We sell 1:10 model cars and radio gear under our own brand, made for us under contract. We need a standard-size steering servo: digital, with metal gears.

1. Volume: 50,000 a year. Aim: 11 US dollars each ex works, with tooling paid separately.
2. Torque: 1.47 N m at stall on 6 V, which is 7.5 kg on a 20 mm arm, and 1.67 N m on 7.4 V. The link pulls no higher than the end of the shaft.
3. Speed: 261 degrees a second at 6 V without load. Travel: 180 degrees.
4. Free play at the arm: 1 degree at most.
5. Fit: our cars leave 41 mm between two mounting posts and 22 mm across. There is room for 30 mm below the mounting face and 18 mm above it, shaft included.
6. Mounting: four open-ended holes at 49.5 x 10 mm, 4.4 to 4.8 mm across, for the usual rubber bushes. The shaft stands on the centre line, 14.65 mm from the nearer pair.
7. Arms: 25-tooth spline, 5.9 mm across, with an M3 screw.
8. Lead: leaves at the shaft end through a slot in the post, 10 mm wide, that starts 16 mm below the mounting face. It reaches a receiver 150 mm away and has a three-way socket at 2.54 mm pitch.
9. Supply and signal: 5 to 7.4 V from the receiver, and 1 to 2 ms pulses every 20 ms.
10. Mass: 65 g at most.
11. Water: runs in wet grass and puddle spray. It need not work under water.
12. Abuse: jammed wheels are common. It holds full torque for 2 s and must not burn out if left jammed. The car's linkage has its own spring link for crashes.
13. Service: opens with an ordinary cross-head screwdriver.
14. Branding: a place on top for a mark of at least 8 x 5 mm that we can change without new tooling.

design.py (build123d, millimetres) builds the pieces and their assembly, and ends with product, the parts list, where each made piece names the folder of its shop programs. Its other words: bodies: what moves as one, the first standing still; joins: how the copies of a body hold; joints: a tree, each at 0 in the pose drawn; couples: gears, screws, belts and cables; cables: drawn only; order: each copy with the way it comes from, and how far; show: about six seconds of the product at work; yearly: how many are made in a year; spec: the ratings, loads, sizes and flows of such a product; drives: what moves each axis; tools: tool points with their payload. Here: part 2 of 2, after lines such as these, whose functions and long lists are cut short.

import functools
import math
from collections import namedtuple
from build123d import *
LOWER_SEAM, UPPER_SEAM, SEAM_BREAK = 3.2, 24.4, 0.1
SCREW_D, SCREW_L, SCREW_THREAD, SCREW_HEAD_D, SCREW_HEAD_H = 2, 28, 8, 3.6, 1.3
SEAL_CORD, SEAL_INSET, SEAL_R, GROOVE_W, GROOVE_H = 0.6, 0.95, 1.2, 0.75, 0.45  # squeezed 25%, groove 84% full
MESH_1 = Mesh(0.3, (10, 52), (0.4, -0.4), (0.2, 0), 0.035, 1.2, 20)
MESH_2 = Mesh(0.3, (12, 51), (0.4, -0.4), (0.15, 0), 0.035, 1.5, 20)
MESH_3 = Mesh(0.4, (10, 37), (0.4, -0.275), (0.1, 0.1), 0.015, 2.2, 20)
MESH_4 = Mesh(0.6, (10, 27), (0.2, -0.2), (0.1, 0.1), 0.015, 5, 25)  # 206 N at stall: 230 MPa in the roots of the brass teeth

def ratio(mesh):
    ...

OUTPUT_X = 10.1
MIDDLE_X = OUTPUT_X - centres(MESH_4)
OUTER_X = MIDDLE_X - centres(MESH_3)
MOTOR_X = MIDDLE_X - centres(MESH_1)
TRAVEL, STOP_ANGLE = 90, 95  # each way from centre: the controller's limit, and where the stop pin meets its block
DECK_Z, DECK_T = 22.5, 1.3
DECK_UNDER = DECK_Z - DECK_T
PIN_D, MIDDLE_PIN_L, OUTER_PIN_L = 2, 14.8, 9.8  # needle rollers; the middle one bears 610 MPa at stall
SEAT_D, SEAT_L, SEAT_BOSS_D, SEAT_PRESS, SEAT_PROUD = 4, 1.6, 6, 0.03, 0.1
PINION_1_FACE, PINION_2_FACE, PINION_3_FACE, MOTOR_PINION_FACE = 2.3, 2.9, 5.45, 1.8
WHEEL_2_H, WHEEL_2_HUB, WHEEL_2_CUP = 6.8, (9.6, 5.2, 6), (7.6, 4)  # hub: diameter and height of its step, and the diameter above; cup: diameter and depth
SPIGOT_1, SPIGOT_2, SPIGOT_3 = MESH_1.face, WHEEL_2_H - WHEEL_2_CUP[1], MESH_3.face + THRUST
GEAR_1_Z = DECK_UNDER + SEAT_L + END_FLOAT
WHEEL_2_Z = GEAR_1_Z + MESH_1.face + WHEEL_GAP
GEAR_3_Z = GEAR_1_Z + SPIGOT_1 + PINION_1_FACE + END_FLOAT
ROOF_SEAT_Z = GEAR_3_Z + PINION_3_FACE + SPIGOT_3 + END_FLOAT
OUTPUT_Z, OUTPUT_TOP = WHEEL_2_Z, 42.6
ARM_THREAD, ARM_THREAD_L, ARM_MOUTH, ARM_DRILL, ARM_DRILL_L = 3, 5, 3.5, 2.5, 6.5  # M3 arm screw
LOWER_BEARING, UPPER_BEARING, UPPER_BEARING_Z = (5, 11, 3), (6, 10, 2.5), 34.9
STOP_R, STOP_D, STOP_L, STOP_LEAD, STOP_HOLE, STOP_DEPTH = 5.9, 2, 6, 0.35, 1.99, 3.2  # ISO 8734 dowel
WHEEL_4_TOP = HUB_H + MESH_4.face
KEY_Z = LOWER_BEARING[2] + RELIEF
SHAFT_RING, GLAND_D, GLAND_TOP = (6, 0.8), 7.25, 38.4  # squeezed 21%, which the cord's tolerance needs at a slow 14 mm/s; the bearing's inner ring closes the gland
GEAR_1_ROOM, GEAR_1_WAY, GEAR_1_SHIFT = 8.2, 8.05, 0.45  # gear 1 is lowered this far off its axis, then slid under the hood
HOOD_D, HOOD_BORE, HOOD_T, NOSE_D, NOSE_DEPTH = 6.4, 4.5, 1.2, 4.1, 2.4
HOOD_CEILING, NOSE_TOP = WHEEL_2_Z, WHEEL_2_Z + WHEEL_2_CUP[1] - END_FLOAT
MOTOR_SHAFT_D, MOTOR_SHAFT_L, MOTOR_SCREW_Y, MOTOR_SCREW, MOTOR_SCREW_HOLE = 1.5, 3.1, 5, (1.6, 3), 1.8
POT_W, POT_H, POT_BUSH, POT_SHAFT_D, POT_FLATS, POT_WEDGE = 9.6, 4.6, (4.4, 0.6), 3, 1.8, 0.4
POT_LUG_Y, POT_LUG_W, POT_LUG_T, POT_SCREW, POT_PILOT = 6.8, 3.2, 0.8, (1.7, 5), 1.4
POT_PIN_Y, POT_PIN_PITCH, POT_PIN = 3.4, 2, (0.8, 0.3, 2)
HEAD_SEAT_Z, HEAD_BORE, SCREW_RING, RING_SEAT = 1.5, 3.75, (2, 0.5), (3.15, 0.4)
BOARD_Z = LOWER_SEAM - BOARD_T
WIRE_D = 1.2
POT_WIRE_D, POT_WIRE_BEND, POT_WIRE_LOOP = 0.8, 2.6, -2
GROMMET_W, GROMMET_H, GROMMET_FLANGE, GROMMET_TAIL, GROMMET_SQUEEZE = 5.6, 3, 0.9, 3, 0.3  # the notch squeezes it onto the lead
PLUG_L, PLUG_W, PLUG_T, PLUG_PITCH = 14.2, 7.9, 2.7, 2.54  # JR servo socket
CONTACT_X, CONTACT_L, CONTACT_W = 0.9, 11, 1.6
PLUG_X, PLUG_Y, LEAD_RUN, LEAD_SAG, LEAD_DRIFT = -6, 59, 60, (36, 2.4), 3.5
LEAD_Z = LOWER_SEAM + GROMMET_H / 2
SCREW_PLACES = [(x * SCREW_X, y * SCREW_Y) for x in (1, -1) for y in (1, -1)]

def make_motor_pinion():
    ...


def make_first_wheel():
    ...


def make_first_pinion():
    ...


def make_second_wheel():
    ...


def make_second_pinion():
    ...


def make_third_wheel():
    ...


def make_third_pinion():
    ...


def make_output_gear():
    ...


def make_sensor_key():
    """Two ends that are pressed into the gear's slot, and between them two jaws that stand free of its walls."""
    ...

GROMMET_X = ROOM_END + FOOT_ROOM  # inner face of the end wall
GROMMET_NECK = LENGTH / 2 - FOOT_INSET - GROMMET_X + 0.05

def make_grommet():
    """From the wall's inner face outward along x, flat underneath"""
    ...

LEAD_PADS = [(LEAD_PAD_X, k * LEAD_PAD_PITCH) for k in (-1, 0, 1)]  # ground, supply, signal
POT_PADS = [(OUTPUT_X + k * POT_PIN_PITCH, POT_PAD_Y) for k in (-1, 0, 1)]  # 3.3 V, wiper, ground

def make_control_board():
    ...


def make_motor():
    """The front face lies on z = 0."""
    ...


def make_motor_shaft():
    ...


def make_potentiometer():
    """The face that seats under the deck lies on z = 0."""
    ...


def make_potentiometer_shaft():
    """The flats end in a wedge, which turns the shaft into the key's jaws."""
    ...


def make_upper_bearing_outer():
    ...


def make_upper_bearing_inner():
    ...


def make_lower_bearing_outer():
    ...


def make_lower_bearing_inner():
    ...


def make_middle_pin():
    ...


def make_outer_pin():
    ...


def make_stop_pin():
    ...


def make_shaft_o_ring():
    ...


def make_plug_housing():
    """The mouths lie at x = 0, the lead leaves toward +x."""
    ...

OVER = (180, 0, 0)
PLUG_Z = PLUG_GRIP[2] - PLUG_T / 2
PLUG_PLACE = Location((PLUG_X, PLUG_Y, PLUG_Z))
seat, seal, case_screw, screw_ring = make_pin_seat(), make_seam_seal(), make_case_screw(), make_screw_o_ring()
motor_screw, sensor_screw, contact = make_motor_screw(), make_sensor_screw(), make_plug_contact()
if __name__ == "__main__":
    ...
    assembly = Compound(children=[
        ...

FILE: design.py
        *[Location((0, 0, z - GROOVE_H / 2)) * seal for z in (UPPER_SEAM, LOWER_SEAM)],  # Seam seal
        *[Location((x, y, HEAD_SEAT_Z), OVER) * case_screw for x, y in SCREW_PLACES],  # Case screw
        *[Location((x, y, HEAD_SEAT_Z + RING_SEAT[1] / 2)) * screw_ring for x, y in SCREW_PLACES],  # Screw O-ring
        Location((MOTOR_X, 0, DECK_UNDER)) * make_motor(),  # Motor-1
        Location((MOTOR_X, 0, DECK_UNDER)) * make_motor_shaft(),  # Motor shaft-1
        *[Location((MOTOR_X, side * MOTOR_SCREW_Y, DECK_Z)) * motor_screw for side in (1, -1)],  # Motor screw
        Location((MOTOR_X, 0, DECK_UNDER + MOTOR_SHAFT_L), (180, 0, 180 / MESH_1.teeth[0])) * make_motor_pinion(),  # Motor pinion-1
        Location((MIDDLE_X, 0, DECK_UNDER)) * seat,  # Pin seat-1
        *[Location((x, 0, ROOF_SEAT_Z + SEAT_L), OVER) * seat for x in (MIDDLE_X, OUTER_X)],  # Pin seat
        Location((MIDDLE_X, 0, DECK_UNDER)) * make_middle_pin(),  # Middle pin-1
        Location((OUTER_X, 0, NOSE_TOP - NOSE_DEPTH)) * make_outer_pin(),  # Outer pin-1
        Location((MIDDLE_X, 0, GEAR_1_Z)) * make_first_wheel(),  # First wheel-1
        Location((MIDDLE_X, 0, GEAR_1_Z + SPIGOT_1 + PINION_1_FACE), (180, 0, 180 / MESH_2.teeth[0])) * make_first_pinion(),  # First pinion-1
        Location((OUTER_X, 0, WHEEL_2_Z)) * make_second_wheel(),  # Second wheel-1
        Location((OUTER_X, 0, WHEEL_2_Z + WHEEL_2_H + PINION_2_FACE), OVER) * make_second_pinion(),  # Second pinion-1
        Location((MIDDLE_X, 0, GEAR_3_Z + PINION_3_FACE + MESH_3.face), OVER) * make_third_wheel(),  # Third wheel-1
        Location((MIDDLE_X, 0, GEAR_3_Z)) * make_third_pinion(),  # Third pinion-1
        Location((OUTPUT_X, 0, OUTPUT_Z)) * make_output_gear(),  # Output gear-1
        Location((OUTPUT_X + STOP_R, 0, OUTPUT_Z + WHEEL_4_TOP - STOP_DEPTH)) * make_stop_pin(),  # Stop pin-1
        Location((OUTPUT_X, 0, OUTPUT_Z + KEY_Z)) * make_sensor_key(),  # Sensor key-1
        Location((OUTPUT_X, 0, OUTPUT_Z)) * make_lower_bearing_outer(),  # Lower bearing outer-1
        Location((OUTPUT_X, 0, OUTPUT_Z)) * make_lower_bearing_inner(),  # Lower bearing inner-1
        Location((OUTPUT_X, 0, UPPER_BEARING_Z)) * make_upper_bearing_outer(),  # Upper bearing outer-1
        Location((OUTPUT_X, 0, UPPER_BEARING_Z)) * make_upper_bearing_inner(),  # Upper bearing inner-1
        Location((OUTPUT_X, 0, GLAND_TOP - SHAFT_RING[1] / 2)) * make_shaft_o_ring(),  # Shaft O-ring-1
        Location((OUTPUT_X, 0, DECK_UNDER)) * make_potentiometer(),  # Potentiometer-1
        Location((OUTPUT_X, 0, DECK_UNDER)) * make_potentiometer_shaft(),  # Potentiometer shaft-1
        *[Location((OUTPUT_X, side * POT_LUG_Y, DECK_UNDER - POT_H), OVER) * sensor_screw for side in (1, -1)],  # Sensor screw
        Location((0, 0, BOARD_Z)) * make_control_board(),  # Control board-1
        Location((GROMMET_X, 0, LOWER_SEAM)) * make_grommet(),  # Grommet-1
        PLUG_PLACE * make_plug_housing(),  # Plug housing-1
        *[PLUG_PLACE * Location((CONTACT_X, k * PLUG_PITCH, 0)) * contact for k in (1, 0, -1)],  # Plug contact
    ])


def lead_wire(k, colour):
    """One wire of the flat lead, from its pad through the grommet and round to its contact; k = -1 ground, 0 supply, 1 signal."""
    y, bend_r, floor = k * WIRE_D, (PLUG_Y - LEAD_DRIFT) / 2, WIRE_D / 2
    plug_end, way_y = PLUG_X + PLUG_L, PLUG_Y - k * PLUG_PITCH
    way = [
        ([*LEAD_PADS[k + 1], LOWER_SEAM], [1, 0, 0.9]),
        ([GROMMET_X - GROMMET_FLANGE, y, LEAD_Z], [1, 0, 0]),
        ([GROMMET_X + GROMMET_NECK + GROMMET_FLANGE + GROMMET_TAIL, y, LEAD_Z], [1, 0, 0]),
        ([LEAD_SAG[0], y, LEAD_SAG[1]], [1, 0.05, -0.12]),
        ([LEAD_RUN, LEAD_DRIFT + y, WIRE_D], [1, 0.15, -0.03]),
        ([LEAD_RUN + bend_r - y, PLUG_Y - bend_r, floor], [0, 1, 0]),
        ([LEAD_RUN, PLUG_Y - y, floor], [-1, 0, 0]),
        ([plug_end + PLUG_L, PLUG_Y - y, floor], [-1, 0, 0]),
        ([plug_end, way_y, PLUG_Z], [-1, 0, 0]),
        ([PLUG_X + CONTACT_X + CONTACT_L, way_y, PLUG_Z], [-1, 0, 0])]
    return {"d": WIRE_D, "finish": colour, "through": [["case", at, heading] for at, heading in way]}


def sensor_wire(k, colour):
    """One wire from the potentiometer to its pad, with a loop that lets the board be lifted out to solder it."""
    (x, y), top, r = POT_PADS[k], DECK_UNDER - POT_H - POT_PIN[2], POT_WIRE_BEND
    way = [
        (POT_PIN_Y, top, [0, 0, -1]), (POT_PIN_Y - r, top - r, [0, -1, 0]), (POT_WIRE_LOOP, top - r, [0, -1, 0]),
        (POT_WIRE_LOOP - r, top - 2 * r, [0, 0, -1]), (POT_WIRE_LOOP, top - 3 * r, [0, 1, 0]), (y - r, top - 3 * r, [0, 1, 0]),
        (y, top - 4 * r, [0, 0, -1]), (y, LOWER_SEAM, [0, 0, -1])]
    return {"d": POT_WIRE_D, "finish": colour, "through": [["case", [x, across, z], heading] for across, z, heading in way]}


def copies(name, count):
    return [f"{name}-{k + 1}" for k in range(count)]


def hinge(name, x, **more):
    return {"name": name, "type": "hinge", "on": "case", "moves": name, "at": [x, 0, UPPER_SEAM], "axis": [0, 0, 1], **more}


def from_above(*names, travel=20):
    return {"put": list(names), "from": [0, 0, 1], "travel": travel}


def from_below(*names, travel=30):
    return {"put": list(names), "from": [0, 0, -1], "travel": travel}


CASE = {"material": "PA6-GF30", "finish": "#333335 plastic"}
ALUMINIUM = {"material": "aluminium 7075-T6", "finish": "grey anodised aluminium"}  # the two fast wheels, hard anodised
STEEL = {"material": "case-hardening steel 16MnCr5", "finish": "steel"}
MOTOR = "brushed DC motor 17 x 18, 6 V, 9700 rpm, stall 0.011 N m at 2.2 A"
POT = "servo potentiometer 5k linear, 220 deg, flatted 3 mm shaft"
PLUG = "JR plug, 3-way socket, 2.54 pitch, crimped on a 22 AWG flat lead, 3 A"
UPPER = {"bought": "ball bearing MR106 open 6 x 10 x 2.5", "material": "bearing steel", "finish": "steel"}
LOWER = {"bought": "ball bearing 685 open 5 x 11 x 3", "material": "bearing steel", "finish": "steel"}
HARD = {"material": "hardened steel, 60 HRC", "finish": "ground steel"}

product = {
    "name": "Metal-gear digital servo, standard size, 15 kg cm",
    "yearly": 50000,
    "pieces": {
        "Top case": {"folder": "top_case", **CASE},
        "Middle case": {"folder": "middle_case", **CASE},
        "Bottom cover": {"folder": "bottom_cover", **CASE},
        "Label": {"folder": "label", "material": "PET", "finish": "#1aa6e4 plastic"},
        "Grommet": {"folder": "grommet", "material": "rubber NBR", "finish": "black rubber"},
        "Motor pinion": {"folder": "motor_pinion", "material": "alloy steel 42CrMo4", "finish": "steel"},
        "First wheel": {"folder": "first_wheel", **ALUMINIUM},
        "First pinion": {"folder": "first_pinion", **STEEL},
        "Second wheel": {"folder": "second_wheel", **ALUMINIUM},
        "Second pinion": {"folder": "second_pinion", **STEEL},
        "Third wheel": {"folder": "third_wheel", **STEEL},
        "Third pinion": {"folder": "third_pinion", **STEEL},
        "Output gear": {"folder": "output_gear", "material": "brass CW617N", "finish": "brass"},  # hard-drawn bar
        "Pin seat": {"folder": "pin_seat", "material": "brass C360", "finish": "brass"},
        "Sensor key": {"folder": "sensor_key", "material": "PA6", "finish": "white plastic"},
        "Control board": {"folder": "control_board", "material": "FR4", "finish": "green"},
        "Motor": {"bought": MOTOR, "material": "steel", "finish": "zinc steel", "grams": 16.5,
                  "threads": [{"male": False, "d": MOTOR_SCREW[0], "pitch": 0.35, "from": [0, side * MOTOR_SCREW_Y, 0], "to": [0, side * MOTOR_SCREW_Y, -MOTOR_SCREW[1]]} for side in (1, -1)]},
        "Motor shaft": {"bought": MOTOR, "material": "steel", "finish": "steel", "grams": 0.3},
        "Potentiometer": {"bought": POT, "material": "PBT", "finish": "black plastic", "grams": 0.9},
        "Potentiometer shaft": {"bought": POT, "material": "acetal", "finish": "black plastic", "grams": 0.1},
        "Upper bearing outer": {**UPPER, "grams": 0.35},
        "Upper bearing inner": {**UPPER, "grams": 0.2},
        "Lower bearing outer": {**LOWER, "grams": 0.8},
        "Lower bearing inner": {**LOWER, "grams": 0.4},
        "Middle pin": {"bought": f"needle roller {PIN_D} x {MIDDLE_PIN_L}", **HARD, "grams": 0.36},
        "Outer pin": {"bought": f"needle roller {PIN_D} x {OUTER_PIN_L}", **HARD, "grams": 0.24},
        "Stop pin": {"bought": f"hardened dowel pin {STOP_D} m6 x {STOP_L}, steel, ISO 8734", **HARD, "grams": 0.15},
        "Seam seal": {"bought": f"O-ring NBR 34 x {SEAL_CORD}", "material": "rubber NBR", "finish": "black rubber", "grams": 0.04},
        "Shaft O-ring": {"bought": "ORING {}x{}".format(*SHAFT_RING)},
        "Screw O-ring": {"bought": "ORING {}x{}".format(*SCREW_RING)},
        "Case screw": {"bought": f"thread-forming pan head screw {SCREW_D} x {SCREW_L}, cross recess", "material": "steel", "finish": "zinc steel", "grams": 0.7,
                       "threads": [{"male": True, "d": SCREW_D, "pitch": -0.6, "from": [0, 0, SCREW_THREAD - SCREW_L], "to": [0, 0, -SCREW_L]}]},
        "Motor screw": {"bought": "ISO7045 M{}x{}".format(*MOTOR_SCREW)},
        "Sensor screw": {"bought": "TAPPING {}x{}".format(*POT_SCREW)},
        "Plug housing": {"bought": PLUG, "material": "PA66", "finish": "black plastic", "grams": 0.25},
        "Plug contact": {"bought": PLUG, "material": "phosphor bronze", "finish": "gold", "grams": 0.07},
    },
    "bodies": {
        "case": ["Middle case-1"],
        "output": ["Output gear-1", "Stop pin-1", "Sensor key-1", "Lower bearing outer-1", "Upper bearing inner-1", "Potentiometer shaft-1"],
        "third gear": ["Third wheel-1", "Third pinion-1"],
        "second gear": ["Second wheel-1", "Second pinion-1"],
        "first gear": ["First wheel-1", "First pinion-1"],
        "rotor": ["Motor shaft-1", "Motor pinion-1"],
    },
    "joins": [
        ["Motor pinion-1", "Motor shaft-1", "press"],
        *[[f"{name} wheel-1", f"{name} pinion-1", "press"] for name in ("First", "Second", "Third")],
        ["Stop pin-1", "Output gear-1", "press"],
        ["Sensor key-1", "Output gear-1", "press"],
        ["Lower bearing outer-1", "Output gear-1", "press"],
        ["Outer pin-1", "Middle case-1", "press"],
        ["Pin seat-1", "Middle case-1", "press"],
        ["Pin seat-2", "Top case-1", "press"],
        ["Pin seat-3", "Top case-1", "press"],
        ["Control board-1", "Motor-1", "solder"],
        ["Label-1", "Top case-1", "glue"],
    ],
    "joints": [hinge("output", OUTPUT_X, range=[-TRAVEL, TRAVEL]), hinge("third gear", MIDDLE_X), hinge("second gear", OUTER_X), hinge("first gear", MIDDLE_X), hinge("rotor", MOTOR_X)],
    "couples": [
        {"follows": "third gear", "drive": "output", "ratio": -ratio(MESH_4), "between": ["Third pinion-1", "Output gear-1"]},
        {"follows": "second gear", "drive": "third gear", "ratio": -ratio(MESH_3), "between": ["Second pinion-1", "Third wheel-1"]},
        {"follows": "first gear", "drive": "second gear", "ratio": -ratio(MESH_2), "between": ["First pinion-1", "Second wheel-1"]},
        {"follows": "rotor", "drive": "first gear", "ratio": -ratio(MESH_1), "between": ["Motor pinion-1", "First wheel-1"]},
    ],
    # At 6 V the stalled motor draws 6 / (2.73 + 0.15 ohm of bridge and lead) = 2.08 A: 0.0104 N m x 220.8 x 65% = 1.49 N m. 9700 rpm / 220.8 = 263 degrees a second without load.
    # At 7.4 V the controller pulses it down from 2.57 to 2.33 A, which is 1.67 N m.
    "drives": [{"joint": "output", "by": ["Motor-1", "Motor shaft-1"], "rated": 1.47, "peak": 1.67, "speed": 261, "brake": False}],
    "tools": [{"on": "Output gear-1", "at": [OUTPUT_X, 0, OUTPUT_TOP], "payload_kg": 7.5}],  # the stall load at the tip of a 20 mm arm, which is not included
    # Supply: 5 to 7.4 V, 2.6 A at most, from the receiver through the red and brown wires to J1; taking it away stops the drive. C1 takes what the motor gives back.
    # Logic: 3.3 V, 10 mA, from regulator U2 to controller U1 and the potentiometer.
    # Motor: interlocked H-bridge Q1 to Q4 (5 A; forward, reverse, brake and coast); its terminals are soldered into the board at M1. It brakes between pulses and before it reverses.
    # Stall protection: U1 reads the motor's current at shunt R7, and cuts it back by its square over time and by its own temperature sensor.
    # Potentiometer: three wires to the pads of RV1, the wiper to U1's converter. Command: the orange wire, 1 to 2 ms pulses, to U1's timer.
    "cables": [
        lead_wire(-1, "#4a2a22 plastic"), lead_wire(0, "#d01c24 plastic"), lead_wire(1, "#f08a30 plastic"),
        sensor_wire(0, "red plastic"), sensor_wire(1, "white plastic"), sensor_wire(2, "black plastic"),
    ],
    "order": [
        {"put": ["Middle case-1"]},
        from_above("Pin seat-1"),
        from_below("Potentiometer-1", "Potentiometer shaft-1"),  # its wires already on, its shaft set to centre with the flats along the case
        from_below(*copies("Sensor screw", 2)),
        {"group": "motor", "steps": [{"put": ["Motor-1", "Motor shaft-1"]}, from_above("Motor pinion-1")]},  # an anvil backs the shaft through the tail bearing
        from_below("@motor"),
        from_above(*copies("Motor screw", 2)),  # with threadlocker
        from_below("Grommet-1"),  # with the lead already through it
        from_below("Control board-1"),  # lead and sensor wires are soldered on first, the motor's terminals once it lies on its pegs
        {"group": "first gear", "steps": [{"put": ["First wheel-1"]}, from_above("First pinion-1")]},
        {"put": ["@first gear"], "path": [[GEAR_1_SHIFT, 0, 0], [0, 0, 20]]},
        from_above("Middle pin-1", "Outer pin-1"),
        {"group": "second gear", "steps": [{"put": ["Second wheel-1"]}, from_above("Second pinion-1")]},
        from_above("@second gear"),
        {"group": "output", "steps": [{"put": ["Output gear-1"]}, from_above("Stop pin-1"), from_below("Sensor key-1"), from_below("Lower bearing outer-1", "Lower bearing inner-1")]},
        from_above("@output"),
        {"group": "third gear", "steps": [{"put": ["Third wheel-1"]}, from_below("Third pinion-1")]},
        from_above("@third gear"),
        from_above("Upper bearing outer-1", "Upper bearing inner-1"),
        from_above("Shaft O-ring-1"),  # still at its free size, it clears the spline
        from_above("Seam seal-1"),  # teeth, pins, the bearings and the shaft's O-ring are greased before the case is shut
        {"group": "top", "steps": [{"put": ["Top case-1"]}, from_below("Pin seat-2", "Pin seat-3")]},
        from_above("@top"),
        {"group": "bottom", "steps": [{"put": ["Bottom cover-1"]}, from_above("Seam seal-2"), from_below(*copies("Screw O-ring", 4))]},
        from_below("@bottom"),
        from_below(*copies("Case screw", 4), travel=35),
        from_above("Label-1"),
        from_above("Plug housing-1", *copies("Plug contact", 3)),  # comes crimped on the lead, and so goes in with the grommet
    ],
    "show": [
        {"move": {"output": 60}, "seconds": 0.8},
        {"move": {"output": -60}, "seconds": 1.2},
        {"move": {"output": TRAVEL}, "seconds": 1.4},
        {"move": {"output": -TRAVEL}, "seconds": 1.6},
        {"move": {"output": 0}, "seconds": 1},
    ],
    "spec": {"grams": 52, "volts": 7.4, "watts": 17, "mates": [["Output gear-1", f"M{ARM_THREAD}"]], "loads": [{"joint": "output", "newton_metres": 1.67}]},
}
